**Hand-over after the farm contractors' visit**

The customer hires out crews who sow cover crops and top-dress wet or steep fields where a tractor can't go. They want a six-rotor folding drone that scatters seed and fertiliser granules of 0.5 to 6 mm from a hopper.

**What it must do**
- Carry 10 kg of granules in a 10 litre hopper, at no more than 30 kg take-off mass.
- Hover fully loaded for 12 minutes and still have 15% of the charge left.
- Give at least twice the loaded weight in thrust, for gusts.
- Spread at least 3 m wide from 2 m up, to one end of the aircraft only.
- Stand a field landing at three times the loaded weight, shared evenly by the landing gear.

**What it must fit**
- Open, no more than 2.3 m across the propeller tips.
- Folded, a load bay of 1,050 x 950 mm, 700 mm high. One person folds it without tools.
- The crews' own battery packs, two per flight: 6 cells, 22.2 V, 22 Ah, 200 x 90 x 65 mm, 2.6 kg each. They change them in the field.

**Where it works**
Fertiliser dust, drizzle and spray from wet crops. Hopper and spreader come off for hosing down. A failed drive is changed on the farm with hand tools and no soldering.

**Business**
We expect 1,000 a year. It is a middle-priced machine: cost matters, but not before reliability. The maker builds light farm equipment in metal and plastics. It can't cut carbon sheet, so anything in carbon must arrive ready to fit. Assembly is by hand.

**Design reasoning**

## Thrust, energy and the stack of masses

1. **Load cases.** In hover each rotor lifts 30 / 6 = 5 kgf. Twice the weight needs 10 kgf. I size for 12 kgf, or 118 N, and this bends the arms. A landing at three times the weight puts 3 x 294 / 4 = 221 N on each of four legs.

2. **The packs set the propeller.** In series they hold 44.4 V x 22 Ah = 977 Wh. Twelve minutes with 15% left allows 977 x 0.85 / 0.2 = 4.15 kW. A 26 inch propeller should draw 15 A in hover: 6 x 15 x 44.4 = 4.0 kW. Power rises as diameter falls, so 24 inch needs about 4.33 kW and fails. With the same tip gap, 28 inch brings the span to about 2.22 m, so it is kept in reserve. With 26 inch the rotors stand 703.5 mm from the centre and from each other. The tips clear by 43 mm and the span is 2,067 mm.

3. **Packs between hopper and body.** From the ground up come spreader, hopper, packs and body, all on the centre line, so an emptying hopper doesn't pull the aircraft to one side. Packs on the hood would reach about 585 + 90 = 675 mm, load a thin shell and block the way to the electronics. On the hopper they end at 458 mm, 22 mm under the belly, and slide out lengthwise.

## Arms that fold flat and stay stiff

4. **Sideways fold.** Folded up, the rotors would stand near 516 + 378 = 894 mm, over the 700 mm limit. Folded down, the drives would hang 100 to 175 mm above the ground, where they get knocked. I fold each arm sideways by 114 degrees round an upright pivot. Thrust then has no moment about the pivot. Each folded tube snaps into a clip on the next arm.

5. **The lock.** At the fold, peak thrust gives 118 N x 0.3775 m = 44.5 N m. A tongue on one hinge half and a barrel on the other form a 3 degree cone, and a hand-turned sleeve with an M36 x 2 thread wedges them together. Its 5 mm of spare travel takes up 0.5 mm on the diameter, for moulding tolerance and wear. An O-ring grips the tube against loosening.

6. **Two plates.** At the outer edge of the arm's clamp the moment is 118 x (0.7035 - 0.126) = 68 N m. One 6 mm aluminium plate, over the clamp's 46 mm width, would see 68,000 / (46 x 6² / 6) = 246 MPa, about its yield. Two 3 mm plates 36 mm apart turn the moment into 68 / 0.039 = 1.75 kN of push and pull, or 13 MPa over the same width. Carbon plates would have to be bought ready cut, and a stress this low doesn't call for them, so they are 6061-T6.

7. **Tubes.** The inner arm is an eight-sided aluminium tube, 30 mm across flats with a 3 mm wall, because V-shaped jaws stop it from turning. It sees about 39 MPa (68,000 x 15 / 26,200). The outer arm is a bought carbon tube, 30 x 1.5 mm, cut and drilled. A key screw through the drive's clamp keeps the motor upright.

## Drives and folding blades

8. **Direct drive.** Ideal hover power is 375 W a rotor. At 60% propeller efficiency and 4,000 rpm that takes 1.5 N m; the motor is rated at 1.6. At 118 N and 6,200 rpm it takes 3.6 N m, which is the motor's peak, so nothing is spare there. Two 10 x 22 x 6 bearings carry each rotor. The controller sits below in a die-cast pod, closed by an O-ring and bonded rubber seals. Its transistors lie on a heat pad over the finned cover.

9. **Blades.** Each pulls 0.049 kg x 0.132 m x (649 rad/s)² = 2.7 kN at 6,200 rpm. Across the 28 mm eye, less its 12 mm bush and 12 mm thick, that is 14 MPa, and about three times as much, 42 MPa, at the eye's edge. An eye 6 mm thick would see about 80 MPa there, and damp, this nylon breaks at about 100. Hub and top plate hold the 6 mm pin at both ends. Over the 15.25 mm between them it bends to 2,700 x (15.25 / 4 - 12 / 8) / 21.2 = 295 MPa, too near the yield of soft stainless steel, so it is hardened. Acetal shims leave 0.25 mm of play, so that damp nylon still swings.

## Getting granules out on one side

10. **Hopper.** It is hollow-moulded HDPE, 500 x 280 mm with a 3 mm wall, and has a lidded filler at each end. Four brackets clamp it to the legs.

11. **Spreader.** One 12 cm² port feeds a 158 mm disc off-centre, and a guard leaves 148 degrees open. At 1,000 rpm the rim runs at 8.3 m/s. From 2 m up, without air drag, that carries 8.3 x 0.64 = 5.3 m.
    - Disc: throwing 10 kg in a minute takes 0.167 x 8.3² = 11.5 W, or 0.11 N m, against 0.7 rated. A 10 : 1 gearbox turns a stirrer above the port.
    - Gate: granules over the port weigh a few newtons. The servo's 2 N m becomes 2 x 88 / 30 = 5.9 N m, kept for jammed grains. The gate's 0.5 mm of play would let the finest seed through, as it can hang 0.8 + 0.5 = 1.3 mm under the floor. Held only near its middle, over 58 mm, it also tilts: at the port's outer edge this adds 0.5 x 31 / 58 = 0.27 mm, which makes 1.6 mm. A frame of 1.5 mm foam round the port leaves at most 0.1 mm of this gap, too little for grains of 0.5 mm, and the gate's edges are rounded to spare it.

## Legs and leads

12. **Landing gear.** Carbon legs of 18 x 1.5 mm lean out by 23 degrees to skids 600 mm apart. Without help from the hopper, a leg sees 221 x sin 23° x 478 mm = 41 N m at its socket, or 139 MPa.

13. **Wiring.** Each arm's two power leads and one signal lead run with slack through both tubes and the hinge. They are soldered to the controller on the bench and plug in at the centre. An anti-spark plug for each pack sits on a leg, and either one cuts all drives. One waterproof plug frees the spreader. The compass stands on a mast on one arm, away from the body's heavy leads.

## Making it, at 1,000 a year

- **Injection moulded:** shells in ABS; hinges, sleeves, blades, skid tees and most spreader parts in PA6-GF30. The threads, the outer tubes' seats and the sleeves' cones are machined afterwards.
- **Die-cast A380:** pods, caps, covers (6,000 each) and leg sockets (4,000), with draft and drilled holes.
- **Sawn from extrusions:** arm clamps, leg clamps and hopper brackets. One profile makes both halves of the arm clamp.
- **Laser-cut:** frame plates, battery tray, lids, antenna foot and the stainless gate, whose edges, sharp in the model, are rounded afterwards.
- **Turned or milled:** motor carriers, bells, shafts, hubs and top plates.
- **Rotationally moulded:** the hopper, a large hollow part on a simple tool.
- **Bought:** motor sets, bearings, carbon tubes, gear motor, servo, electronics and plugs.

## Putting it together

1. Build propellers and drives on the bench; solder the leads and close the pods. Solder the distribution board's leads, then give it a sealing coat, with its plugs masked.
2. Build the arms, draw the leads through, then push the slit rubber grip into the root.
3. Set leg sockets and lower plate in the lower shell; lay in the arms, then the upper clamps and plate.
4. Add deck, electronics, antenna and hood, then the legs.
5. Clamp on the hopper with its spreader; add skids, packs and, last, propellers.

For service, with the packs off, eight clamp screws and one plug release hopper and spreader. With the hood and the deck off, a drive unplugs at the centre and comes off its tube with its leads.

## Check against the brief

- **Take-off mass, 30 kg with 10 kg of granules:** not sure yet, as the mass budget leaves only 0.2 kg: 12.7 for the frame with drives, 5.2 for the packs, 1.9 for the spreader and 10 of granules make 29.8 kg, without the bushes, caps and fuses asked for below, which must fit in the rest; to be weighed.
- **Hopper, 10 litres:** estimated at 11.2; to be measured.
- **12 minutes with 15% left:** 18% by calculation for the rotors alone, about 16% with the spreader's motor at its full 111 W; to be tested. At 15 A motor and controller may lose only 6% (625 of 666 W reach the shaft), but 10% or more is usual, so a miss is likely; if they lose more than 7%, the propellers must grow.
- **Twice the weight in thrust:** 72 / 30 = 2.4 by calculation; to be tested.
- **3 m spread to one end:** to be tested, above all with light seed, whose reach against the air has to be worked out.
- **Landing:** to be tested; the moulded skid tees are the doubt. Their stress at 221 N a leg has to be worked out first; if it is too high, they need thicker walls.
- **Span, 2.3 m:** met, 2.07 m.
- **Folded size, 1,050 x 950 mm and 700 mm high:** met, about 950 x 840 mm and 592 mm high.
- **Folding without tools:** met; sleeves turn by hand and tubes snap into clips. One person swings all arms to 60 degrees, then each one home.
- **Crews' packs:** met; two of 200 x 90 x 65 mm lie side by side, and two straps hold them. To come out they lift by 12 of the 22 mm above them.
- **Dust and wet:** missed. The pods are sealed and the distribution board is coated, but the body only sheds water, and its belly has openings for leads and legs. Slit rubber bushes must close these. How those for the legs follow the belly's bent edge, and how those for the leads grip them at a slant, has to be worked out; then all of it has to be tested. The motors draw dusty air through their windings, so these need a coating and the bearings need seals; neither is specified yet.
- **Washing:** hopper and spreader come off by eight screws and one plug, but this is waterproof only when joined. Its halves need caps, which the model lacks; then hosing has to be tested.
- **Drive change without soldering:** met; under hood and deck two plugs part, and five screws free the drive.
- **Cost:** not costed; parts, moulds and hand assembly have to be priced before release.

Weak spots; the belly's bushes, the spreader plug's caps and the arms' fuses aren't in the model yet, and hold up release:
- The nylon hinges need a proof test, damp and warm, at 1.5 x 44.5 = 67 N m; if one breaks, they must be cast in aluminium, with thinner walls: at their present size that would add about 0.5 kg, and only 0.2 is left for this and all other changes.
- Stress at the edge of the blade's eye is only estimated, at 42 MPa, and a thrown blade can kill, so blades need a spin and fatigue test. A root 12 mm thick can also hide voids from moulding; samples must be sawn through.
- No fuse lies in the flight supply, since it would stop six rotors at once. Each arm therefore needs its own, sized to carry 58 A and to blow before a short in the folding leads starts a fire; flight on five rotors has to be tested. This need is missed. A shorted drive blows its fuse and is changed without soldering, so the fuse must be bolted or plugged in; its type, its rating and a place for it near the arm's plug have to be worked out.
- The arm plugs carry 58 A at peak against a 60 A rating. Their heating has to be measured; if they run too hot, larger plugs must replace them.
- The foam wiper round the port rubs on the gate: its drag on the servo, its wear and its hold on the finest seed have to be tested.
- The hopper's floor slopes by only 27 to 30 degrees, and some granules may stay behind. Emptying has to be tested with damp fertiliser; if much is left, the floor must be steeper.

design.py (build123d, millimetres) builds the pieces and their assembly, and ends with product, the parts list, where each made piece names the folder of its shop programs. Its other words: bodies: what moves as one, the first standing still; joins: how the copies of a body hold; joints: a tree, each at 0 in the pose drawn; stops: copies that meet at the end of a range; couples: gears, screws, belts and cables; cables: drawn only; order: each copy with the way it comes from, and how far; show: about six seconds of the product at work; carries: the load of its use; yearly: how many are made in a year; spec: the ratings, loads, sizes and flows of such a product; drives: what moves each axis; tools: tool points with their payload; balances: it walks, flies, swims or balances. Part 1 of 4:

FILE: design.py
"""Six-rotor folding farm drone with a 10 litre hopper and a disc spreader."""

import functools
import math

from build123d import *


# ---------------------------------------------------------------- airframe
WHEELBASE = 1407
ROTOR_R = WHEELBASE / 2
ARM_Z = 516  # height of the arms' axes, and of the seam between the shells
ARM_ANGLES = [30 + 60 * k for k in range(6)]
TUBE_D, TUBE_WALL = 30, 1.5
M3_CLEAR, M4_CLEAR = 3.4, 4.5
VOLTS, HOVER_AMPS, PEAK_AMPS = 44.4, 15, 58  # twelve cells; what one rotor draws at 30 kg, and at 12 kgf of thrust
CLINCH_HOLE = 4.2  # for self-clinching nuts M3
M3_SINK = 6.8  # for ISO 10642
LEAD_IN = 0.5
DRAFT = 1

# ---------------------------------------------------------------- shells (heights from the seam)
SHELL_WALL, SHELL_DRAFT = 2.2, 2
TAIL_X, SIDE_Y, ARM_FACE_R = 145, 114, 136
BODY_PLAN = [(TAIL_X, 24), (134, 40), (102, 96), (76, SIDE_Y), (46, SIDE_Y), (32, ARM_FACE_R), (-32, ARM_FACE_R), (-46, SIDE_Y),
             (-76, SIDE_Y), (-102, 96), (-134, 40), (-150, 28), (-160, 13), (-164, 0)]
LAP_H, LAP_T, LAP_PLAY = 2.5, 1, 0.15  # the canopy's rim laps over a tongue of the lower shell, and sheds water
CROWN_X = 10  # the roof is two spheres that meet in a ridge
CROWN_Z = 69
CROWN_R = 310
RIDGE_OFFSET = 16
FLANK_Y, FLANK_OFFSET = 58, 14  # beyond a crease on each side the hood flares out
TERRACE_Z = 28
TERRACE_DROP = 11
STEP_Z = 40
STEP_LEAN = 40
TERRACE_PLAN = [(175, 46), (112, 78), (54, 88), (38, 101), (-10, 108), (-112, 104), (-190, 100)]
HOOD_PLAN = [(175, 40), (84, 70), (14, 75), (-14, 103), (-112, 112), (-190, 112)]
CORNER_R = 5  # the upright edges; the roof's creases are left sharp
BELLY_Z, BELLY_CHAMFER = -36, 10
CANOPY_SCREW_Z = 6.5
SHELL_BOSSES = [(sx * 102, sy * 16) for sx in (1, -1) for sy in (1, -1)]
PLATE_PEGS, PEG_D, PEG_PIN = [(80, 0), (-80, 0)], 6, (3, 2.8)  # on the lower shell; they place the lower plate
LEAD_HOLE, LEAD_HOLE_D, LEAD_GROMMET_D = (35, 60), 20, 25  # in the lower plate
LEAD_SLOT_Y, LEAD_SLOT = 100, (56, 16)  # the leads leave the belly beside the packs' way
ANTENNA_HOLE, ANTENNA_HOLE_D = (-102, 59), 9
GROMMET_D = 38
GROMMET_FLANGE_D = 43
GROMMET_R0 = 128
GROMMET_FLANGE = 3

# ---------------------------------------------------------------- core
PLATE_T, CORE_H, DECK_T = 3, 36, 2
PLATE_PLAN = [(128, 22), (123, 41), (97, 86), (72, 110.5), (42, 110.5), (27, 127)]
ACCESS_R = 66
DECK_R = 80
DECK_SCREW_R = 73
DECK_SLOT = (50, 46, 14)
SADDLE_W = 46
SADDLE_GAP = 0.8
SADDLE_PLAY = 0.35  # the arm lies on its four slanted faces, and is free of the others
SADDLE_R0 = 78
SADDLE_R1 = 126
SADDLE_BOLTS = [(r, y) for r in (86, 118) for y in (19, -19)]
JAW_SCREWS = [(102, y) for y in (19, -19)]
POST_W = 10
POST_X = 58
POST_Y = 105.5
END_POST_X = 118
KEY_HOLE_D = 7.5  # in the upper plate, over the screws of the leg sockets and the lower shell
PDB_R = 58
PDB_T = 2
PDB_LIFT = 6
PDB_SCREW_R = 49
XT60_R, XT30_AT = 36, (-20, 9)
XT60_PITCH, XT30_PITCH = 7.2, 5  # the pins of XT60PW and XT30UPB sockets
XT60_PINS = [(XT60_R + 2, side * XT60_PITCH / 2) for side in (-1, 1)]
XT30_PINS = [(XT30_AT[0] + pole * XT30_PITCH / 2, side * XT30_AT[1]) for side in (1, -1) for pole in (-1, 1)]
INLETS, INLET_D = [(-3, 17), (9, 7), (9, -7), (-3, -17)], 5  # plus, the two ends of the link between the packs, minus
PAD_T = 2
AVIONICS = {"Flight controller": ((0, 0), (48, 72, 18)), "Power module": ((48, 0), (34, 54, 15)), "Receiver": ((-48, 0), (34, 52, 14))}

# ---------------------------------------------------------------- fold (x from the fold, along the arm)
FOLD_R, PIVOT_Y, FOLD_ANGLE = 326, 27, 114
INNER_R0, INNER_WALL = 80, 3
SOCKET_L = 58
SOCKET_AF = 38.6
SOCKET_CROWN = 0.2
SOCKET_END = 3.5
CABLE_BORE = 25
TOP_SCREWS, SIDE_SCREWS = (-46, -24), (-52, -30)
EAR_Z0 = 15
EAR_Z1 = 20.5
KNUCKLE_R = 6.5
WEB_T = 7
HEEL_L = 10
HEEL_R = 3
EAR_PLAN = [(0, -33.5), (0, 13.5), (6.5, 23), (6.5, 33.5), (-5, 33.5), (-17, 13), (-17, -13), (-12.5, -33.5)]
EAR_POCKETS = [[(-2.5, 8), (-2.5, 19), (-7, 23.5), (-13.5, 12), (-13.5, 8)],
               [(-2.5, -19.5), (-2.5, -8), (-14, -8), (-14, -13), (-12.5, -19.5)]]
WEB_CORES = [(21, 2.6, 1), (16.4, 2.4, 8)]  # place, diameter and floor of the pins that core the web
SOCKET_PLAY = 0.35
TONGUE_L = 32
SCARF_Y = -4.5
CONE_ANGLE = 3
TAKE_UP = 5  # the sleeve's spare travel: it closes 0.5 on the cone's diameter, for moulding tolerance and wear
BARREL_L = 46.5
THREAD_X0 = 33.5
THREAD_D = 36
THREAD_PITCH = 2
RELIEF_W = 3
SEAT_D = 30.15  # bored for the tube and its epoxy
RIVET_X, RIVET_D, RIVET_HEAD = (17, 27), 3.3, 6  # blind rivets 3.2, as set, through barrel and tube
SLEEVE_X0 = WEB_T + TAKE_UP
SLEEVE_X1 = 57
SLEEVE_D = 43.5
SLEEVE_TAIL_D = 38
SLEEVE_RIBS = 20
SLEEVE_TRAVEL = 24
SLEEVE_RING, SLEEVE_GROOVE = (29.5, 1.5), 2  # an O-ring grips the tube, so that the sleeve can't shake loose
CLIP_AT = (-6, -27)
CLIP_REACH = 61
CLIP_W = 9
CLIP_BOSS_D = 11
CLIP_HEEL_R = 2.2
CLIP_RECESS_D = 7.8  # for its O-ring
CLIP_SWING = 144
CLIP_POCKETS = [[(-4, 8.2), (-22, 6.6)], [(-24.5, 6.6), (-47.5, 11.3), (-44.6, 6), (-43.6, 0)]]
CLIP_RING, BLADE_RING = (4, 1.5), (6, 2)  # bore and cord of the O-rings whose friction keeps clips and blades set
SQUEEZE = 0.2  # of O-rings and heat pads
OUTER_X0, OUTER_L = 2.5, 333
LAY_R = 6.5
LAY_PITCH = 64
LAY_X = (-206, 50)
GRIP_L, GRIP_FLANGE, GRIP_SLIT = 7, 1.5, 1.5
ARM_LEADS = (4, 4, 2.5)  # plus, minus and signal
GRIP_PINCH, GRIP_TIGHT = 0.4, 0.6  # on the leads, and in the tube
GRIP_HOLES = [(5, -3), (-5, -3), (0, 6)], [(5.2, -8), (-5.2, -8), (0, -8)]  # at the root and at the pod
MAST_X = -64
MAST_D = 11
MAST_L = 43
FOOT_T = 4
ANTENNA_D = 42
ANTENNA_H = 10

# ---------------------------------------------------------------- drive pod (from the motor's axis, at the arm's height)
POD_D = 71
POD_WALL = 2.5
DECK_Z = -2
POD_DECK_T = 3
POD_Z0 = -20
CLAMP_X0 = -82
CLAMP_X1 = -42
CLAMP_WALL = 3
CAP_Z = 0.5
CLAMP_SCREWS = [(x, y) for x in (-74, -65) for y in (21, -21)]
CAP_WINDOWS, CAP_WINDOW = (-64, -47), (6, 17)
KEY_SCREW_X = -55.5  # its tip stands in a hole of the tube: it keeps the motor upright, and on the arm
CHANNEL_W, CHANNEL_Z, CHANNEL_X = 21, -13, -28
ESC_D = 63
ESC_T = 1.6
ESC_Z = -18.5
ESC_SCREW_R = 27.5
ESC_SCREW_ANGLES = (40, 140, 220, 320)
FET_H = 1  # the transistors hang under the board, on the heat pad
COVER_T = 2
COVER_RING, COVER_GAP = (65, 2), 1.5  # the O-ring under the pod's rim, and its height as squeezed
FINS, FIN_PITCH, FIN_T, FIN_H, FIN_R = 5, 4.5, 1.8, 2.5, 30
LENS_AT = (-8.5, 6.6)
LENS_D, LENS_FLANGE = 6, 1.2  # bonded in from outside
HEAT_PAD, HEAT_PAD_X, PAD_RIM = (13, 51, 1), 6, 0.3
PHASE_SLOT, PHASE_PITCH, PHASE_LEAD = (25.5, 16.5, 6), 5, 3.5  # the slot's place, length and width; 14 AWG leads
ESC_INLETS = [(-17, 9.2), (-17, -9.2)]
ESC_INLET_D = 3
PHASE_HOLE_D = 2.4
ESC_SIGNAL, SIGNAL_PITCH, SIGNAL_HOLE_D = (-15.6, 0), 2.8, 0.8
REGISTER_D = 27
REGISTER_H = 1
CARRIER_D = 43
CARRIER_SCREW_R = 18
LIP_D, LIP_T = 19.5, 1.5
STATOR_D = 62
STATOR_BORE = 30
STATOR_Z = 9
STATOR_H = 15
SLOTS = 24
POLES = 28
MOTOR_D = 69.4
RING_BORE = 66.4
RING_Z0 = 0  # the motor's air comes in under the ring
BELL_Z0 = 28
BELL_RIM_Z = 30.5
BELL_Z1 = 36
BELL_SLIT = (31.5, 33.5, 2.5)  # from, to, depth: the air leaves here, under the closed top
FAN_CHANNELS, FAN_W, FAN_R = 10, 12, 24  # they make the bell's underside a radial fan
SHAFT_D = 10
SHAFT_SEAT_D = 13
SHAFT_HEAD_D = 15
SHAFT_HEAD_H = 2
SHAFT_WASHER = (4.3, 12, 1)  # DIN 9021 M4
BEARING_D, BEARING_W, BEARING_Z = 22, 6, (1, 19.5)  # 6900
BORE_TIGHT, JOURNAL_TIGHT = 0.006, 0.004  # the bearings' seats, K6 and k5
SEAT_TIGHT, PIN_TIGHT = 0.04, 0.02  # press fits of the bell and the blade pins

# ---------------------------------------------------------------- propeller
PROP_R = 330  # a 26 inch propeller
HUB_T = 5
HUB_W = 24
HUB_SPINE = (44, 18, 4)
HUB_TOP_T = 6
HUB_STEP = (3.5, 14)  # the top plate's rim, and the width of the rib on it
HUB_SCREWS = [(x, y) for x in (9, -9) for y in (12, -12)]
HUB_BOLT_X = 18
BLADE_PIVOT_X = 36.5
PIN_D = 6
PIN_L = 24
PIN_SEAT = 4
ROOT_R = 14  # the root bears 2.7 kN at 6200 rpm: 14 MPa across its eye
ROOT_T = 12
ROOT_BUSH_D = 12
SHIM_T, ROOT_PLAY = 1.5, 0.25  # the root lies between two acetal shims, and stays free when it is damp and warm
SHIM_D, SHIM_BORE, GLAND_BORE = 18, 6.4, 10.5  # the lower one encloses the friction ring
BLADE_FOLD = 95
SPINE_H = 2 * SHIM_T + ROOT_T + ROOT_PLAY
NECK_L = 7
# distance from the pivot, leading edge, trailing edge, thickness, that of the edges, rise, angle of the chord
BLADE_ROWS = [(NECK_L, ROOT_R, -ROOT_R, ROOT_T, ROOT_T, 0, 0), (15, 13.5, -14, 9.5, 8.5, 0, 1), (26, 13, -15.5, 6.8, 4, 0, 8),
              (40, 13.5, -19.5, 5.4, 1.5, 0, 16), (58, 16, -26, 4.6, 0.9, 0.5, 20), (78, 18, -29, 4.3, 0.9, 1, 18),
              (110, 18, -27, 3.9, 0.9, 2, 14), (150, 17, -24, 3.4, 0.9, 3.5, 11), (195, 15, -20, 2.9, 0.9, 5, 9),
              (240, 11, -16, 2.4, 0.9, 7, 7.5), (275, 8, -12, 2, 0.9, 8.5, 6.5), (PROP_R - BLADE_PIVOT_X, 5, -10, 1.6, 0.9, 10, 6)]
HUB_ANGLES = [107, 9, 56, 114, 5, 71]
BLADE_SET = [(-2, 2), (4, -4), (0, 0), (-3, 3), (4, -4), (2, -2)]

# ---------------------------------------------------------------- landing gear (s runs up the leg from the skid's axis)
LEG_X = 58
SKID_Y = 300
SKID_Z = 15
LEG_LEAN = 23
LEG_D, LEG_WALL, LEG_S0 = 18, 1.5, 10.5
SKID_D, SKID_WALL, SKID_L = 16, 2, 522
FOAM_D, FOAM_X0, FOAM_X1 = 30, 83, 261
LEG_SOCKET_D = 24
LEG_SOCKET_L = 44
LEG_SOCKET_END = 10
FLANGE_T = 5
SOCKET_BOLT_S, SOCKET_FLAT = -33, 12.3
FLANGE_SCREWS = [(18, -2), (-18, -2), (0, -24)]
FLANGE_PEGS = [(11, -16), (-11, -16)]  # the lower shell's pegs hold the socket until it is screwed on
TEE_L = 44
TEE_H = 40
TEE_WALL = 3
TEE_BOLT_S = 18
TEE_FLAT = 12.5
LEG_CLAMP_L = 20
LEG_CLAMP_W = 35
LEG_CLAMP_H = 12
LEG_CLAMP_SCREW = 13.5
CLAMP_EAR = 4
CLAMP_GAP = 0.6
BASE_SCREW = 5
TANK_CLAMP_S, PLUG_CLAMP_S = 312, 424
BRACKET_W = 30
BRACKET_WALL = 3.5
BRACKET_Z = (262, 277, 314)
BRACKET_SCREW = (9, 269)

# ---------------------------------------------------------------- hopper
TANK_TOP, TANK_WALL, TANK_EDGE_R = 362, 3, 10
TANK_X, TANK_Y, TANK_CORNER = 250, 140, ((250, 66), (228, 112), (182, 140))
TANK_SHOULDER = ((124, 362), (140, 349))
TANK_END_SLOPE, TANK_SIDE_SLOPE, THROAT_Z = ((250, 336), (88, 252)), ((140, 254), (72, 215)), 215
THROAT_FLARE = ((63, 209), (84, 258))
SCOOP_X, SCOOP, SCOOP_BLEND = (92, 172), ((100, 362), (140, 338)), 28
TANK_LUG = (232, 16, 7)  # place, radius and height of the lug under each end
RIVET_NUT_D = 6  # M4
RIVET_NUT_FLANGE = 1.5  # M4
THIN_NUT_D = 5  # M3 with a thin head
THIN_NUT_FLANGE = 0.5  # M3 with a thin head
NUT_SHANK, NUT_SHANK_WALL = TANK_WALL + 1.5, 0.5  # a rivet nut's thread starts behind the hopper's wall and its own fold
SPREADER_PLUG = (16, 48)
LEAD_CLIP_AT, LEAD_CLIP_BORES, LEAD_CLIP_T = (-5, TANK_Y, 300), (SPREADER_PLUG[0], 8), 0.8
NECK_D, NECK_Z = 126, 188
FILL_X, FILL_W, FILL_R = (153, 209), 140, 16
WELL_H, WELL_DRAFT, WELL_EDGE_R, WELL_FLOOR_R = 14, 3, 4, 1  # the sunk collar round each filler opening
FILL_LEDGE = 2  # the opening is routed so far inside the well's mouth
LID_X = (146, 224)
LID_W = 164
LID_T = 4
LID_R = 20
LID_GAP = 2
GASKET_T, LIP_BEND = 0.8, 0.3  # the gasket's thin lip bends under the lid's own weight
LID_HINGE_Y = 56
LID_AXIS = (229, 371.5)
LID_OPEN = 110
LEAF_SCREW = (219, 5)
BUTT_SCREW = (236.5, 6)
BOLT_Z = 373
BOLT_THROW = 12
BOLT_NOSE, KEEPER_MOUTH = 4, (3, 2.3)  # they draw down a lid that stands 4 mm ajar
LATCH_SCREWS = [(152, 8), (152, -8), (185, 8), (185, -8)]
KEEPER_SCREWS = [(129, 8), (129, -8)]
TRAY_L = 274
TRAY_W = 164
TRAY_T = 3
TRAY_SCREW = (122, 66)
TRAY_SLOTS = 9
TRAY_SLOT = (22, 46, 7, 65)
PACK, PACK_Y = (200, 65, 90), 32.5
PACK_PAD = (196, 60, 1.5)
STRAP_X, STRAP_W, STRAP_T = 60, 16, 1.2

# ---------------------------------------------------------------- spreader
FLOOR_Z = 165
FLOOR_T = 3
FLOOR_R = 72
COLLAR_Z = 206
HOUSING_WALL = 3
GUARD_Z = 102
GUARD_R = 94
GUARD_HALF = 106
GUARD_TAB = (10, 10)
PORT_R, PORT_ANGLE = (31, 60), 54
PORT_AT = (40, 72)  # its middle, inside and outside: the vanes carry the granules on by 120 and 60 degrees, to the open side
GATE_T = 2
GATE_BORE = 52
GATE_OPEN = 60
GEAR_MODULE = 1.5
GATE_TEETH = 88
PINION_TEETH = 30
SERVO_ANGLE = 135
COLLAR_SCREW_Z = 195
COLLAR_GAP, COLLAR_PAD = 1.9, 10  # round the hopper's neck, which gives way to four pads
NECK_TAPE = (201.5, 4, 3)  # place, width and thickness of the foam that shuts this gap
COLLAR_SCREW_ANGLES = (0, 90, 180, 270)
DETECTOR_ANGLE = 60
DETECTOR_Z = 178
SERVO = (20, 40, 37)
SERVO_Z = 169
SERVO_LUG_Z = 179
SERVO_SCREWS = [(x, y) for x in (5, -5) for y in (-14, 34)]
PINION_Z = 160.7
PINION_T = 4
BACKLASH = 0.15
GATE_PLAY = 0.25
GATE_LAND = 0.8  # the gate runs on a land round its journal, clear of the floor
PORT_WIPER = (3, 1.5)  # width and free thickness of the foam frame that closes the gap round the port
GEARMOTOR_D = 44
GEARMOTOR_L = 36
GEARMOTOR_FLANGE = (58, 8)
GEARMOTOR_SCREW_R = 23
GEARBOX_D, GEARBOX_L, STIRRER_RATIO = 32, 24, 10
SEAL_D, SEAL_W = 14, 4
DRIVE_D = 8
DRIVE_FLAT = 3
DISC_D = 158
DISC_Z = 108
DISC_T = 3
VANES = 6
VANE_H = 12
STIRRER_Z = 170.5
STIRRER_R, PADDLE_H, PADDLE_W = 56, 10, (16, 7)
STIRRER_WALL, STIRRER_PLAY, STIRRER_HUB = 2.5, 1, 7

# ---------------------------------------------------------------- worked out
CORE_Z0, CORE_Z1 = ARM_Z - CORE_H / 2, ARM_Z + CORE_H / 2
LEG_TOP_Z = CORE_Z0 - PLATE_T
LEG_TOP_S = (LEG_TOP_Z - SKID_Z) / math.cos(math.radians(LEG_LEAN))
LEG_TOP_Y = SKID_Y - LEG_TOP_S * math.sin(math.radians(LEG_LEAN))
LEG_L = round(LEG_TOP_S - LEG_SOCKET_END - LEG_S0)
LEG_DEPTH = LEG_S0 + LEG_L - LEG_TOP_S + LEG_SOCKET_L
INNER_L = FOLD_R - SOCKET_END - INNER_R0
TRAY_Z = TANK_TOP + RIVET_NUT_FLANGE
PACK_Z = TRAY_Z + TRAY_T + PACK_PAD[2]
LID_Z = TANK_TOP + LID_GAP
BUTT_Z = TANK_TOP + THIN_NUT_FLANGE
COVER_Z = POD_Z0 - COVER_GAP
GATE_Z = FLOOR_Z - GATE_LAND - GATE_PLAY - GATE_T
GEARMOTOR_Z = GATE_Z - GATE_PLAY
PINION_R = GEAR_MODULE * (GATE_TEETH + PINION_TEETH) / 2
QUARTERS = [(1, 1), (-1, 1), (-1, -1), (1, -1)]
UP = (Align.CENTER, Align.CENTER, Align.MIN)
DOWN = (Align.CENTER, Align.CENTER, Align.MAX)


# ================================================================ geometry helpers
def tan(degrees):
    return math.tan(math.radians(degrees))


def polar(r, degrees):
    return r * math.cos(math.radians(degrees)), r * math.sin(math.radians(degrees))


def turned(point, degrees):
    c, s = polar(1, degrees)
    return point[0] * c - point[1] * s, point[0] * s + point[1] * c


def both_sides(half):
    """A closed outline from its +y half, which runs from +x to -x."""
    return half + [(x, -y) for x, y in reversed(half) if y]


def all_quarters(quarter):
    return both_sides(quarter + [(-x, y) for x, y in reversed(quarter) if x])


def inset(points, by):
    """An anticlockwise outline with every side moved inward."""
    moved = []
    for a, b, c in zip(points[-1:] + points[:-1], points, points[1:] + points[:1]):
        n, m = (Vector(p[1] - q[1], q[0] - p[0]).normalized() for p, q in ((a, b), (b, c)))
        shift = (n + m) * (by / (1 + n.dot(m)))
        moved.append((b[0] + shift.X, b[1] + shift.Y))
    return moved


def tiers(points, levels, radius=0):
    """A solid through (height, inset) levels of one anticlockwise outline."""
    return Solid.make_loft([(Pos(0, 0, z) * face_of(inset(points, by), radius)).outer_wire() for z, by in levels], ruled=True)


def octagon(across_flats):
    return [polar(across_flats / 2 / math.cos(math.pi / 8), 22.5 + 45 * k) for k in range(8)]


def face_of(points, radius=0):
    """A flat outline, with rounded corners."""
    face = Face(Wire.make_polygon(points))
    face = face if face.normal_at().Z > 0 else Face(Wire.make_polygon(points[::-1]))
    return face.fillet_2d(radius, face.vertices()) if radius else face


def spun(profile, axis=Axis.Z, angle=360):
    """A (radius, height) profile turned about z, or about x."""
    return Solid.revolve(Face(Wire.make_polygon([(r, 0, h) if axis == Axis.Z else (h, 0, r) for r, h in profile])), angle, axis)


def peg(at, d, z0, z1, draft=0.0):
    """An upright pin, of diameter d at z0, that narrows toward z1."""
    d1 = d - 2 * abs(z1 - z0) * tan(draft)
    return Pos(*at) * spun([(0, z0), (d / 2, z0), (d1 / 2, z1), (0, z1)])


def rod(start, way, d, length):
    return Solid.make_cylinder(d / 2, length, Plane(start, z_dir=way))


def drilled(start, way, d, depth):
    """A blind hole that ends in the drill's point."""
    return Plane(start, z_dir=way) * spun([(0, 0), (d / 2, 0), (d / 2, depth), (0, depth + 0.3 * d)])


def tapped(start, way, d, thread, depth):
    """A blind hole at its thread's diameter, with the tap drill running on below."""
    core = {2.5: 2.05, 3: 2.5, 4: 3.3}[d]
    return Plane(start, z_dir=way) * spun([(0, 0), (d / 2, 0), (d / 2, thread), (core / 2, thread), (core / 2, depth),
                                           (0, depth + 0.3 * core)])


def countersink(start, way, d):
    """A cone of 90 degrees, d across at its mouth."""
    return Plane(start, z_dir=way) * spun([(0, 0), (d / 2, 0), (0, d / 2)])


def bush(bore, d, z0, z1):
    return spun([(bore / 2, z0), (d / 2, z0), (d / 2, z1), (bore / 2, z1)])


def block(x0, x1, y0, y1, z0, z1, radius=0):
    return Solid.extrude(Pos(0, 0, z0) * face_of([(x0, y0), (x1, y0), (x1, y1), (x0, y1)], radius), (0, 0, z1 - z0))


def rectangle(x0, x1, width):
    return [(x0, -width / 2), (x1, -width / 2), (x1, width / 2), (x0, width / 2)]


def sector(r0, r1, start, end):
    """A flat piece of a ring."""
    middle = (start + end) / 2
    return Face(Wire([Edge.make_line(polar(r0, start), polar(r1, start)),
                      Edge.make_three_point_arc(*(polar(r1, a) for a in (start, middle, end))),
                      Edge.make_line(polar(r1, end), polar(r0, end)),
                      Edge.make_three_point_arc(*(polar(r0, a) for a in (end, middle, start)))]))


# ================================================================ shells
def roof(lower, flanks=False):
    """The two spheres of the roof, where they overlap, and a flatter one for each flank."""
    height = lambda across: math.sqrt(CROWN_R ** 2 - across ** 2)
    z = CROWN_Z - height(RIDGE_OFFSET)
    centres = [(-RIDGE_OFFSET, z), (FLANK_OFFSET, z + height(FLANK_Y + RIDGE_OFFSET) - height(FLANK_Y - FLANK_OFFSET))]
    with BuildPart() as dome:
        for y, z in centres if flanks else centres[:1]:
            add(block(-200, 200, 0, 200, -10, 110) & Pos(CROWN_X, y, z) * Rot(0, 90, 0) * Solid.make_sphere(CROWN_R - lower))
        mirror(about=Plane.XZ)
    return dome.part


@functools.cache
def canopy_body(wall):
    """The canopy's outside, or with a wall the room in it: a skirt, a terrace and the hood."""
    below, lean = -1 if wall else 0, wall / polar(1, STEP_LEAN)[0]
    walls = tiers(both_sides(BODY_PLAN), [(z, wall + z * tan(SHELL_DRAFT)) for z in (below, 80)])
    walls = walls.fillet(CORNER_R - wall / 2, [e for e in walls.edges() if e.bounding_box().size.Z > 50])
    terrace = tiers(both_sides(TERRACE_PLAN), [(z, lean + (z - TERRACE_Z) * tan(STEP_LEAN)) for z in (10, 62)])
    hood = tiers(both_sides(HOOD_PLAN), [(z, lean + (z - STEP_Z) * tan(STEP_LEAN)) for z in (12, 75)])
    with BuildPart() as body:
        add(hood)
        add(terrace & roof(TERRACE_DROP + wall))
        add(tiers(both_sides(TERRACE_PLAN), [(z, lean + (z - TERRACE_Z) * tan(STEP_LEAN)) for z in (11, 76)]), mode=Mode.INTERSECT)
        with Locations((0, 0, TERRACE_Z - wall)):
            Box(400, 300, 40, align=DOWN)
        add(roof(wall, flanks=True), mode=Mode.INTERSECT)
        add(walls, mode=Mode.INTERSECT)
    return body.part


def lap(play=0.0):
    """What the tongue of the lower shell encloses, or with play the canopy's rebate."""
    return tiers(both_sides(BODY_PLAN), [(z, SHELL_WALL - LAP_T - play + z * tan(SHELL_DRAFT)) for z in (-play, LAP_H + play)],
                 CORNER_R - SHELL_WALL / 4)


def arm_openings():
    return [rod((*polar(ARM_FACE_R - 8, a), 0), (*polar(1, a), 0), GROMMET_D, 14) for a in ARM_ANGLES]


def canopy_holes():
    return [((sx * POST_X, sy * (POST_Y + 10), CANOPY_SCREW_Z), (0, -sy, 0)) for sx, sy in QUARTERS]


@functools.cache
def make_canopy(holes=True):
    with BuildPart() as canopy:
        add(canopy_body(0))
        add(canopy_body(SHELL_WALL), mode=Mode.SUBTRACT)
        for sx, sy in QUARTERS:  # pads that bear on the posts
            pad = [(sx * POST_X + x, sy * (POST_Y + POST_W / 2 + 1.25) + y) for x, y in ((5, -1.25), (5, 1.25), (-5, 1.25), (-5, -1.25))]
            add(tiers(pad, [(0, 0.25), (TERRACE_Z - 1, 0)]))
        add([lap(LAP_PLAY), *arm_openings()], mode=Mode.SUBTRACT)
        if holes:
            add([rod(at, way, M3_CLEAR, 6) for at, way in canopy_holes()], mode=Mode.SUBTRACT)
    return canopy.part


@functools.cache
def belly_body(wall):
    """The lower shell's outside, or with a wall the room in it."""
    knee = BELLY_Z + BELLY_CHAMFER + 0.4 * wall
    side = wall - knee * tan(SHELL_DRAFT)
    top = LAP_H + 1 if wall else 0
    levels = [(BELLY_Z + wall, side + (knee - BELLY_Z - wall) * 0.7), (knee, side), (top, wall - top * tan(SHELL_DRAFT))]
    return tiers(both_sides(BODY_PLAN), levels, CORNER_R - wall / 2)


def belly_windows():
    """Notches for the leg sockets, and the leads' ways out."""
    legs = [Pos(sx * LEG_X, sy * (LEG_TOP_Y + 7), BELLY_Z - 1) * Solid.extrude_taper(Face(Wire.make_circle(LEG_SOCKET_D / 2 + 4)),
        (0, 0, 18), 3) for sx, sy in QUARTERS]
    length, width = LEAD_SLOT
    slot = tiers(rectangle(-length / 2, length / 2, width), [(BELLY_Z - 1, -0.2), (BELLY_Z + 4, 0)], width / 2 - 1)
    return legs + [Pos(0, side * LEAD_SLOT_Y) * slot for side in (1, -1)] + [peg(ANTENNA_HOLE, ANTENNA_HOLE_D, BELLY_Z - 1, BELLY_Z + 4, 2)]


def on_flanges(points):
    """Places on a leg socket's flange, for all four legs."""
    return [(sx * LEG_X + x, sy * (LEG_TOP_Y + y)) for sx, sy in QUARTERS for x, y in points]


@functools.cache
def make_lower_shell():
    seat, (pin_d, pin_l) = -CORE_H / 2 - PLATE_T, PEG_PIN
    with BuildPart() as shell:
        add([belly_body(0), lap()])
        add(belly_body(SHELL_WALL), mode=Mode.SUBTRACT)
        add([peg(at, 7, BELLY_Z + 1, seat, DRAFT) for at in SHELL_BOSSES])
        for points, z in ((PLATE_PEGS, seat), (on_flanges(FLANGE_PEGS), seat - FLANGE_T)):
            with Locations(points):
                add(spun([(0, BELLY_Z + 1), (PEG_D / 2, BELLY_Z + 1), (PEG_D / 2 - 0.25, z), (pin_d / 2, z),
                          (pin_d / 2 - 0.05, z + pin_l - LEAD_IN), (pin_d / 2 - LEAD_IN, z + pin_l), (0, z + pin_l)]))
        add([peg(at, 2.5, seat, BELLY_Z + 2, 0.6) for at in SHELL_BOSSES], mode=Mode.SUBTRACT)
        add(arm_openings() + belly_windows(), mode=Mode.SUBTRACT)
    return shell.part


# ================================================================ hopper
def trimmed(solid, a, b, axes, by):
    """Cuts a solid by the plane through the line a to b, moved inward; axes names the line's two coordinates."""
    p, q = (Vector(*({axes[0]: v[0], axes[1]: v[1]}.get(k, 0) for k in "xyz")) for v in (a, b))
    normal = (q - p).cross(Vector(*(k not in axes for k in "xyz"))).normalized()
    normal = normal if normal.dot(p - Vector(0, 0, 300)) > 0 else -normal
    return solid.split(Plane(p - normal * by, z_dir=normal), keep=Keep.BOTTOM)


@functools.cache
def tank_body(wall):
    """The hopper's outside, or with a wall the room in it."""
    r = TANK_EDGE_R
    core = Solid.make_box(2 * (TANK_X - r), 2 * (TANK_Y - r), TANK_TOP - THROAT_Z - 2 * r, Plane((r - TANK_X, r - TANK_Y, THROAT_Z + r)))
    for sx, sy in QUARTERS:
        for facet in zip(TANK_CORNER, TANK_CORNER[1:]):
            core = trimmed(core, *[(sx * x, sy * y) for x, y in facet], "xy", r)
    for side in (1, -1):
        for line, axes in ((TANK_SHOULDER, "yz"), (TANK_SIDE_SLOPE, "yz"), (TANK_END_SLOPE, "xz")):
            core = trimmed(core, *[(side * u, z) for u, z in line], axes, r)
    with BuildPart() as body:
        add(core)
        offset(amount=r - wall, kind=Kind.ARC)
        (r0, z0), (r1, z1) = THROAT_FLARE
        add(spun([(0, NECK_Z - 8 + wall), (r0 - wall, NECK_Z - 8 + wall), (r0 - wall, z0 + 0.2 * wall), (r1 - wall, z1 + 0.2 * wall),
                  (0, z1 + 0.2 * wall)]))
        add([tank_scoop(sx, sy, wall) for sx, sy in QUARTERS], mode=Mode.SUBTRACT)
        add([Rot(0, 0, a) * tank_lug(wall) for a in (0, 180)])
        add([Rot(0, 0, a) * filler_well(wall) for a in (0, 180)], mode=Mode.SUBTRACT)
        top = body.faces().filter_by(Plane.XY).sort_by(Axis.Z)[-1]
        fillet([edge for mouth in top.inner_wires() for edge in mouth.edges()], WELL_EDGE_R - wall)
    return body.part


def filler_plan(by):
    """The outline so far outside the mouth of a filler's well."""
    return face_of(inset(rectangle(*FILL_X, FILL_W), -by), FILL_R + by)


def filler_well(wall):
    """Its wall stays as a collar, which keeps the gasket's seat flat under the packs' weight."""
    well = Solid.extrude_taper(Pos(0, 0, TANK_TOP) * filler_plan(wall), (0, 0, -WELL_H - wall), WELL_DRAFT)
    return well.fillet(WELL_FLOOR_R + wall, well.edges().group_by(Axis.Z)[0])


def tank_lug(wall):
    """A round swelling on the slope under the hopper's end."""
    (x0, z0), (x1, z1) = TANK_END_SLOPE
    (x, r, height), down = TANK_LUG, Vector(z0 - z1, 0, x1 - x0).normalized()
    centre = Vector(x, 0, z0 + (x - x0) * (z1 - z0) / (x1 - x0)) - down * (r - height)
    return Plane(centre, z_dir=down) * Solid.make_sphere(r - wall, angle1=10)


def tank_scoop(sx, sy, wall):
    """A hollow in the shoulder, with sloping ends."""
    (y0, z0), (y1, z1) = SCOOP
    across = Vector(0, sy * (y1 - y0), z1 - z0).normalized()
    floor = Plane((sx * sum(SCOOP_X) / 2, sy * (y0 + y1) / 2, (z0 + z1) / 2), x_dir=(1, 0, 0), z_dir=(0, -sy * across.Z, sy * across.Y))
    half, run = (SCOOP_X[1] - SCOOP_X[0]) / 2 + wall * tan(SCOOP_BLEND / 2), 12 / tan(SCOOP_BLEND)
    return floor * Solid.extrude(Face(Wire.make_polygon([(x, -60, z - wall)
        for x, z in ((-half, 0), (half, 0), (half + run, 12), (-half - run, 12))])), (0, 120, 0))


def tank_holes():
    """Place, direction and diameter of what is drilled after moulding."""
    down, holes = (0, 0, -1), []
    for sx, sy in QUARTERS:
        holes += [((sx * TRAY_SCREW[0], sy * TRAY_SCREW[1], TANK_TOP), down, RIVET_NUT_D)]
        holes += [((sx * BUTT_SCREW[0], sy * LID_HINGE_Y + side * BUTT_SCREW[1], TANK_TOP), down, THIN_NUT_D) for side in (1, -1)]
        holes += [((sx * LEG_X + side * BRACKET_SCREW[0], sy * TANK_Y, BRACKET_SCREW[1]), (0, -sy, 0), RIVET_NUT_D) for side in (1, -1)]
    holes += [((*polar(NECK_D / 2, a), COLLAR_SCREW_Z), (*polar(-1, a), 0), THIN_NUT_D) for a in COLLAR_SCREW_ANGLES]
    return holes + [(LEAD_CLIP_AT, (0, -1, 0), THIN_NUT_D)]


@functools.cache
def make_tank():
    with BuildPart() as tank:
        add(tank_body(0))
        add(tank_body(TANK_WALL), mode=Mode.SUBTRACT)
        split(bisect_by=Plane.XY.offset(NECK_Z))
        with BuildSketch(Plane.XY.offset(TANK_TOP - WELL_H)):
            add([Rot(0, 0, a) * filler_plan(-FILL_LEDGE) for a in (0, 180)])
        extrude(amount=-TANK_WALL - 1, mode=Mode.SUBTRACT)
        add([rod(at, way, d, TANK_WALL + 1) for at, way, d in tank_holes()], mode=Mode.SUBTRACT)
    return tank.part


# ================================================================ propeller blade
def camber_point(row, hand, t):
    """The middle of a blade's section, t of the chord behind its leading edge."""
    x, lead, trail, _, _, rise, angle = row
    y, camber = lead - t * (lead - trail), 0.04 * (lead - trail) * min(angle / 10, 1)
    return Vector(x, hand * y, rise + y * tan(angle) + 4 * camber * t * (1 - t))


def blade_section(row, hand):
    """A cambered section with blunt edges, which have draft from the camber line."""
    stations, (lead, trail, thickness, edge) = (0, 0.04, 0.14, 0.3, 0.5, 0.75, 1), row[1:5]
    half = lambda t: Vector(0, 0, edge / 2 + (thickness - edge) * 1.3 * math.sqrt(t) * (1 - t))
    short = edge / 2 * tan(DRAFT) / (lead - trail)
    upper, lower = ([camber_point(row, hand, short + t * (1 - 2 * short)) + half(t) * side for t in stations] for side in (1, -1))
    steps, nose, tail = list(range(len(stations))), camber_point(row, hand, 0), camber_point(row, hand, 1)
    return Wire([Edge.make_spline(upper, parameters=steps), Edge.make_line(upper[-1], tail), Edge.make_line(tail, lower[-1]),
                 Edge.make_spline(lower[::-1], parameters=steps), Edge.make_line(lower[0], nose), Edge.make_line(nose, upper[0])])


def root_plan(r):
    return Wire([Edge.make_three_point_arc((0, r), (-r, 0), (0, -r)),
                 *Wire.make_polygon([(0, -r), (NECK_L, -r), (NECK_L, r), (0, r)], close=False).edges()])


@functools.cache
def blade(hand):
    """hand 1 turns anticlockwise, seen from above. The origin is the middle of the root, which is moulded round its bush."""
    with BuildPart() as part:
        add(Solid.make_loft([Pos(0, 0, z) * root_plan(ROOT_R - abs(z) * tan(DRAFT)) for z in (-ROOT_T / 2, 0, ROOT_T / 2)], ruled=True))
        add(Solid.make_loft([blade_section(row, hand) for row in BLADE_ROWS]))
        Hole(ROOT_BUSH_D / 2)
    return part.part


def make_blade_bush():
    return bush(PIN_D + 0.04, ROOT_BUSH_D, -ROOT_T / 2, ROOT_T / 2)


def make_blade_ccw():
    return blade(1)


def make_blade_cw():
    return blade(-1)


# ================================================================ core
def arm_pattern(points):
    return [turned(p, a) for a in ARM_ANGLES for p in points]


def ring(r, count, start=0):
    return [polar(r, start + 360 * k / count) for k in range(count)]


def mirrored(x, y):
    return [(sx * x, sy * y) for sx, sy in QUARTERS]


POSTS = mirrored(POST_X, POST_Y) + [(END_POST_X, 0), (-END_POST_X, 0)]
FLANGE_HOLES, PEG_HOLE_D = on_flanges(FLANGE_SCREWS), PEG_PIN[0] + 0.3
BOARD_NUTS, DECK_NUTS = ring(PDB_SCREW_R, 6), ring(DECK_SCREW_R, 6)


def holes(points, d, z0, z1):
    return [peg(at, d, z0, z1) for at in points]


def make_lower_plate(drilled_through=True):
    with BuildPart() as plate:
        extrude(face_of(all_quarters(PLATE_PLAN), 4), PLATE_T)
        for points, d in ((FLANGE_HOLES, M4_CLEAR), (arm_pattern(SADDLE_BOLTS) + SHELL_BOSSES, M3_CLEAR), (PLATE_PEGS, PEG_HOLE_D),
                          (mirrored(*LEAD_HOLE), LEAD_GROMMET_D)):
            add(holes(points, d, 0, PLATE_T), mode=Mode.SUBTRACT)
        if drilled_through:
            add(holes(BOARD_NUTS, CLINCH_HOLE, 0, PLATE_T) + holes(POSTS, M3_CLEAR, 0, PLATE_T), mode=Mode.SUBTRACT)
            add([countersink(at, (0, 0, 1), M3_SINK) for at in POSTS], mode=Mode.SUBTRACT)
    return plate.part


def make_upper_plate(drilled_through=True):
    with BuildPart() as plate:
        extrude(face_of(all_quarters(PLATE_PLAN), 4), PLATE_T)
        extrude(face_of(ring(ACCESS_R, 12, 15), 8), PLATE_T, mode=Mode.SUBTRACT)
        for points, d in ((arm_pattern(SADDLE_BOLTS) + POSTS, M3_CLEAR), (arm_pattern(JAW_SCREWS), 6),
                          (FLANGE_HOLES + SHELL_BOSSES, KEY_HOLE_D)):
            add(holes(points, d, 0, PLATE_T), mode=Mode.SUBTRACT)
        if drilled_through:
            add(holes(DECK_NUTS, CLINCH_HOLE, 0, PLATE_T), mode=Mode.SUBTRACT)
    return plate.part


def make_deck():
    with BuildPart() as deck:
        with BuildSketch():
            Circle(DECK_R)
            with Locations((0, DECK_SLOT[0]), (0, -DECK_SLOT[0])):
                SlotOverall(*DECK_SLOT[1:], mode=Mode.SUBTRACT)
            with PolarLocations(DECK_SCREW_R, 6):
                Circle(M3_CLEAR / 2, mode=Mode.SUBTRACT)
        extrude(amount=DECK_T)
    return deck.part


def saddle_section():
    """(y, z) of the upper saddle; the lower one is the same, turned over."""
    low, top, side = SADDLE_GAP / 2, CORE_H / 2, TUBE_D / 2 + SADDLE_PLAY
    flat = TUBE_D / math.sqrt(2) - side
    half = [(flat, side), (side, flat), (side, low + LEAD_IN), (side + LEAD_IN, low), (SADDLE_W / 2, low), (SADDLE_W / 2, top)]
    return half + [(-y, z) for y, z in reversed(half)]


def saddle(hole_d):
    with BuildPart() as part:
        extrude(Plane.YZ.offset(SADDLE_R0) * face_of(saddle_section()), SADDLE_R1 - SADDLE_R0, dir=(1, 0, 0))
        add(holes(SADDLE_BOLTS + JAW_SCREWS, hole_d, 0, CORE_H), mode=Mode.SUBTRACT)
    return part.part


def make_upper_saddle():
    return saddle(M3_CLEAR)


def make_lower_saddle():
    return saddle(3)


POST_TAPS = [((0, 0, 0), (0, 0, 1), 8, 10), ((0, 0, CORE_H), (0, 0, -1), 6.5, 8.5)]  # place, direction, thread, depth


def make_post():
    with BuildPart() as post:
        Box(POST_W, POST_W, CORE_H, align=UP)
        add([tapped(at, way, 3, thread, depth) for at, way, thread, depth in POST_TAPS], mode=Mode.SUBTRACT)
        add(rod((0, POST_W / 2, CORE_H / 2 + CANOPY_SCREW_Z), (0, -1, 0), 3, POST_W), mode=Mode.SUBTRACT)
    return post.part


def pdb_outline():
    return ring(PDB_R, 6)


def make_distribution_board():
    with BuildPart() as board:
        extrude(face_of(pdb_outline()), PDB_T)
        for points, d in ((BOARD_NUTS, 3.2), (INLETS, INLET_D), (arm_pattern(XT60_PINS), 2.7), (XT30_PINS, 1.8)):
            add(holes(points, d, 0, PDB_T), mode=Mode.SUBTRACT)
    return board.part


def make_pad():
    with BuildPart() as pad:
        with BuildSketch():
            RectangleRounded(30, 48, 3)
        extrude(amount=PAD_T)
    return pad.part


def make_pack_pad():
    with BuildPart() as pad:
        with BuildSketch():
            RectangleRounded(*PACK_PAD[:2], 6)
        extrude(amount=PACK_PAD[2])
    return pad.part


def make_grommet():
    """Along z, from the inside of the shell outward."""
    neck = ARM_FACE_R - GROMMET_R0
    with BuildPart() as grommet:
        add(spun([(0, 0), (GROMMET_D / 2, 0), (GROMMET_D / 2, neck), (GROMMET_FLANGE_D / 2, neck),
                  (GROMMET_FLANGE_D / 2 - 1.5, neck + GROMMET_FLANGE), (0, neck + GROMMET_FLANGE)]))
        extrude(face_of(octagon(TUBE_D - 0.08), 1), neck + GROMMET_FLANGE, mode=Mode.SUBTRACT)
    return grommet.part


# ================================================================ folding arm
def hinge_screws(reach):
    """Where the socket's screws enter, and their direction."""
    return [((x, 0, reach), (0, 0, -1)) for x in TOP_SCREWS] + [((x, reach, 0), (0, -1, 0)) for x in SIDE_SCREWS]


def make_inner_arm():
    with BuildPart() as arm:
        with BuildSketch(Plane.YZ.offset(-SOCKET_END)):
            add(face_of(octagon(TUBE_D), 1))
            add(face_of(octagon(TUBE_D - 2 * INNER_WALL), 1), mode=Mode.SUBTRACT)
        extrude(amount=-INNER_L)
        add([rod(at, way, 3, 2 * INNER_WALL) for at, way in hinge_screws(TUBE_D / 2)], mode=Mode.SUBTRACT)
    return arm.part


def lengthwise(*stations):
    """A solid along x through (x, flat outline in y and z)."""
    return Solid.make_loft([(Plane.YZ.offset(x) * face).outer_wire() for x, face in stations], ruled=True)


def ear_gap(x0, x1, y0=-40, y1=40):
    """The room between the ears, which opens toward the fold."""
    half = lambda x: EAR_Z0 + (x - CLIP_AT[0]) * tan(0.6)
    return lengthwise(*[(x, face_of([(y0, -half(x)), (y1, -half(x)), (y1, half(x)), (y0, half(x))])) for x in (x0, x1)])


def socket_bore(mouth=SOCKET_L):
    """Bonded and screwed: 0.2 to 0.7 of epoxy."""
    return lengthwise(*[(-x, face_of(octagon(TUBE_D + SOCKET_PLAY + 2 * (x - SOCKET_END) * tan(0.55)))) for x in (mouth, SOCKET_END)])


def both_ways(face, height, draft=DRAFT):
    """A flat outline drawn up and down from its plane, with draft."""
    up = Solid.extrude_taper(face, (0, 0, height), draft)
    return up + up.mirror(Plane.XY)


def cone_r(x):
    """Tongue and barrel make one cone. The sleeve wedges them together on the scarf, and so carries the arm's bending."""
    return THREAD_D / 2 + 0.05 + (TONGUE_L - max(x, SLEEVE_X0)) * tan(CONE_ANGLE) + max(SLEEVE_X0 - x, 0) * tan(0.6)


RIVET_Y = cone_r(RIVET_X[1]) - 0.35  # the rivets' heads lie under the cone's face
RIVET_SINKS = [((x, cone_r(x), 0), RIVET_HEAD + 2 * (cone_r(x) - RIVET_Y)) for x in RIVET_X]


def tongue_side(length):
    """The room on the tongue's side of the scarf."""
    return lengthwise(*[(x, face_of([(-24, -24), (y, -24), (y, 24), (-24, 24)]))
                        for x, y in ((0, SCARF_Y), (length, SCARF_Y - length * tan(DRAFT)))])


@functools.cache
def make_inner_hinge(side_holes=True):
    corners = octagon(SOCKET_AF)
    side = SOCKET_AF / 2 + SOCKET_CROWN
    section = face_of([(side, 0), *corners[:4], (-side, 0), *corners[4:]])
    bore, nose = TUBE_D / 2 + 0.05, TONGUE_L - 1
    tongue = [(bore, 0), *[(cone_r(x) + 0.02, x) for x in (0, SLEEVE_X0, nose)], (cone_r(nose) - LEAD_IN, TONGUE_L),
              (bore + TONGUE_L * tan(0.55), TONGUE_L)]
    with BuildPart() as hinge:
        add(tiers(EAR_PLAN, [(z, abs(z) * tan(0.7)) for z in (-EAR_Z1, 0, EAR_Z1)], 4))
        add(ear_gap(-20, 10), mode=Mode.SUBTRACT)
        add(lengthwise((-SOCKET_L, section), (0, section))
            & tiers([(-SOCKET_L, -30), (9, -30), (9, 30), (-SOCKET_L, 30)], [(z, abs(z) * tan(DRAFT)) for z in (-20, 0, 20)]))
        for pocket in EAR_POCKETS:
            dent = tiers(pocket, [(EAR_Z1 - 1.4, 0.15), (EAR_Z1, 0)], 1)
            add([dent, dent.mirror(Plane.XY)], mode=Mode.SUBTRACT)
        add(spun(tongue, Axis.X) & tongue_side(TONGUE_L))
        add([socket_bore(), rod((-SOCKET_END, 0, 0), (1, 0, 0), CABLE_BORE, SOCKET_END)], mode=Mode.SUBTRACT)
        add([peg((0, PIVOT_Y), 5.1, -EAR_Z1, EAR_Z1), peg(CLIP_AT, 4.1, -EAR_Z1, EAR_Z1)], mode=Mode.SUBTRACT)
        add([rod(at, way, M3_CLEAR, 6) for at, way in hinge_screws(side)[:4 if side_holes else 2]], mode=Mode.SUBTRACT)
    return hinge.part


def tube_seat(bored=True):
    """The tube is bonded and riveted. Its seat is moulded small, and bored straight: that keeps the wall under the thread."""
    r = SEAT_D / 2
    wall = [(r, OUTER_X0), (r, BARREL_L - LEAD_IN), (r + LEAD_IN, BARREL_L)] if bored else [(r - 0.7, OUTER_X0), (r - 0.25, BARREL_L)]
    return spun([(0, OUTER_X0), *wall, (0, BARREL_L)], Axis.X)


def tongue_room():
    return tongue_side(TONGUE_L + 0.5)

def knuckle_plan(by):
    """The eye round the pivot, and its web to the barrel."""
    eye = [Vector(0, PIVOT_Y) + polar(KNUCKLE_R - by, a) for a in (15, 140, 274)]
    web = [eye[2], (eye[2].X + 2 * by, 11), (WEB_T - by, 11), (WEB_T - by, PIVOT_Y - KNUCKLE_R), eye[0]]
    return Wire([Edge.make_three_point_arc(*eye), *[Edge.make_line(a, b) for a, b in zip(web, web[1:])]])


@functools.cache
def make_outer_hinge(machined=True):
    r, top = THREAD_D / 2, EAR_Z0 - 0.1
    heel = 180 + math.degrees(math.asin((PIVOT_Y - SOCKET_AF / 2 - SOCKET_CROWN - HEEL_R) / HEEL_L)) - FOLD_ANGLE  # meets the socket when folded
    with BuildSketch() as stop:
        with Locations(Pos(0, PIVOT_Y) * Rot(0, 0, heel) * Pos(HEEL_L * 0.7, 0)):
            SlotCenterToCenter(HEEL_L * 0.6, 2 * HEEL_R)
    with BuildPart() as hinge:
        add(spun([(0, 0), *[(cone_r(x), x) for x in (0, SLEEVE_X0, TONGUE_L)], (r, TONGUE_L + 1), (r, BARREL_L - 0.6), (r - 0.6, BARREL_L),
                  (0, BARREL_L)], Axis.X))
        add(Solid.make_loft([Pos(0, 0, z) * knuckle_plan(abs(z) * tan(DRAFT) + LEAD_IN * (abs(z) == top))
                             for z in (-top, LEAD_IN - top, 0, top - LEAD_IN, top)], ruled=True))
        add(both_ways(stop.face(), EAR_Z0 - 3))
        add([peg((WEB_T / 2, y), d, side * EAR_Z0, side * z, DRAFT) for y, d, z in WEB_CORES for side in (1, -1)], mode=Mode.SUBTRACT)
        add([tube_seat(machined), tongue_room(), rod((0, 0, 0), (1, 0, 0), CABLE_BORE, OUTER_X0)], mode=Mode.SUBTRACT)
        if machined:
            add(peg((0, PIVOT_Y), 5.1, -EAR_Z0, EAR_Z0), mode=Mode.SUBTRACT)
            for at, d in RIVET_SINKS:
                add([rod((at[0], 0, 0), (0, 1, 0), RIVET_D, r), countersink(Vector(at) + (0, 0.5, 0), (0, -1, 0), d + 1)], mode=Mode.SUBTRACT)
        else:
            add([peg((0, PIVOT_Y), 4.9, z, 0, 1) for z in (EAR_Z0, -EAR_Z0)], mode=Mode.SUBTRACT)
    return hinge.part


# where the sleeve's thread starts, and the shoulder behind its relief; and the O-ring's groove in its tail
SLEEVE_THREAD = THREAD_X0 + TAKE_UP - SLEEVE_X0, BARREL_L + TAKE_UP + 0.5 - SLEEVE_X0
GROOVE_Z, GROOVE_D = (SLEEVE_THREAD[1] + SLEEVE_X1 - SLEEVE_X0) / 2, SLEEVE_RING[0] + 2 * SLEEVE_RING[1]


def sleeve_cone():
    """(r, z) of the sleeve's lead-in and cone, up to its thread."""
    wedge = [(cone_r(SLEEVE_X0 + z) + 0.01, z) for z in (0.5, TONGUE_L + 0.5 - SLEEVE_X0)]
    return [(wedge[0][0] + 0.5, 0), *wedge, (wedge[1][0], SLEEVE_THREAD[0])]


def sleeve_bore(turned_out):
    r, (start, shoulder), length = THREAD_D / 2, SLEEVE_THREAD, SLEEVE_X1 - SLEEVE_X0
    if turned_out:
        front = [*sleeve_cone(), (r, start), (r, shoulder - RELIEF_W), (r + 0.2, shoulder - RELIEF_W), (r + 0.2, shoulder)]
    else:
        front = [(cone_r(SLEEVE_X0) - 0.3, 0), (r - 0.3, start - 1), (r - 1.3, start), (r - 1.5, shoulder)]
    return spun([(0, 0), *front, (TUBE_D / 2 + 0.8, shoulder), (TUBE_D / 2 + 0.3, shoulder + 1), (TUBE_D / 2 + 0.25, length), (0, length)])


@functools.cache
def make_lock_sleeve(turned_out=True):
    """Along z, from its mouth."""
    r, grip, length = SLEEVE_D / 2, SLEEVE_THREAD[1] - 2, SLEEVE_X1 - SLEEVE_X0
    rib = Solid.make_loft([Wire.make_polygon([(r - 1.5, -w, z), (top, -w + 0.3, z), (top, w - 0.3, z), (r - 1.5, w, z)])
                           for z, w, top in ((0, 1.7, r + 1.2), (grip - 6, 1.3, r + 0.7), (grip - 2, 1.2, r - 0.7))], ruled=True)
    with BuildPart() as sleeve:
        add(spun([(0, 0), (r, 0), (r - 0.35, grip), (SLEEVE_TAIL_D / 2 + 0.3, grip + 4), (SLEEVE_TAIL_D / 2, length), (0, length)]))
        with PolarLocations(0, SLEEVE_RIBS):
            add(rib)
        add(sleeve_bore(turned_out), mode=Mode.SUBTRACT)
        if turned_out:
            add(peg((0, 0), GROOVE_D, GROOVE_Z - SLEEVE_GROOVE / 2, GROOVE_Z + SLEEVE_GROOVE / 2), mode=Mode.SUBTRACT)
    return sleeve.part


CLIP_END, CLIP_RECESS_Z = EAR_Z0 - 0.05, EAR_Z0 - CLIP_RING[1] * (1 - SQUEEZE)


def clip_pins():
    """The pivot as it is cored from both ends, before it is drilled."""
    return [peg((0, 0), 3.8, z, 0, 1) for z in (EAR_Z0, -EAR_Z0)]


@functools.cache
def make_clip(pivot=True):
    """The origin is on its pivot; stowed, it points to -x."""
    r, room = TUBE_D / 2, -CLIP_AT[1] - SOCKET_AF / 2 - SOCKET_CROWN
    with BuildSketch() as side:
        with Locations((-CLIP_REACH, 0)):
            Circle(r + 3.8)
        add(face_of([(-2, -11), (-2, 11), (-24, 9), (10 - CLIP_REACH, 14), (10 - CLIP_REACH, -14), (-24, -9)]))
        for s in (1, -1):  # lead-in lips
            add(face_of([(-CLIP_REACH - 5, s * 14), (-CLIP_REACH - 13, s * 17), (-CLIP_REACH - 12, s * 19.5), (-CLIP_REACH - 2, s * 18)]))
        with Locations((-CLIP_REACH, 0)):
            Circle(r, mode=Mode.SUBTRACT)
        add(face_of([(-CLIP_REACH, 10.5), (-CLIP_REACH - 25, 20.5), (-CLIP_REACH - 25, -20.5), (-CLIP_REACH, -10.5)]),
            mode=Mode.SUBTRACT)  # a mouth of 26.6
    reach = (room - CLIP_HEEL_R) / math.sin(math.radians(CLIP_SWING - 90)) + CLIP_HEEL_R  # the heel meets the socket when the clip is out
    nose = [Vector(0, CLIP_HEEL_R - reach) + polar(CLIP_HEEL_R, a) for a in (-5, -90, -175)]
    flanks = [nose[2], (-CLIP_HEEL_R - 0.3, -3), (CLIP_HEEL_R + 0.3, -3), nose[0]]
    heel = Face(Wire([Edge.make_three_point_arc(*nose), *[Edge.make_line(a, b) for a, b in zip(flanks, flanks[1:])]]))
    with BuildPart() as clip:
        add(Rot(90, 0, 0) * both_ways(side.face(), CLIP_W / 2))
        for pocket in CLIP_POCKETS:
            dent = tiers(both_sides(pocket), [(1.5, 0.15), (CLIP_W / 2, 0)], 0.6)
            add([Rot(90, 0, 0) * dent, Rot(-90, 0, 0) * dent], mode=Mode.SUBTRACT)
        add(peg((0, 0), CLIP_BOSS_D, -CLIP_END, CLIP_END))
        add(peg((0, 0), CLIP_RECESS_D, CLIP_RECESS_Z, EAR_Z0), mode=Mode.SUBTRACT)
        add(Solid.extrude(Pos(0, 0, -8) * heel, (0, 0, 16)) & Rot(90, 0, 0) * tiers(mirrored(5, 7.5), [(0, 0), (reach + 1, 0.4)]))
        add(Rot(-90, 0, 0) * peg((-38, 0), 3.4, 0, room, 2))  # rests on the socket when stowed
        add(peg((0, 0), 4.1, -EAR_Z0, EAR_Z0) if pivot else clip_pins(), mode=Mode.SUBTRACT)
    return clip.part


def make_antenna_foot():
    ends = MAST_X - 6, TOP_SCREWS[1] + 6
    with BuildPart() as foot:
        with BuildSketch():
            with Locations((sum(ends) / 2, 0)):
                SlotOverall(ends[1] - ends[0], 14)
        extrude(amount=FOOT_T)
        add(holes([(x, 0) for x in (MAST_X, *TOP_SCREWS)], M3_CLEAR, 0, FOOT_T), mode=Mode.SUBTRACT)
        add(countersink((MAST_X, 0, 0), (0, 0, 1), M3_SINK), mode=Mode.SUBTRACT)
    return foot.part


MAST_TAP = (8, 11)
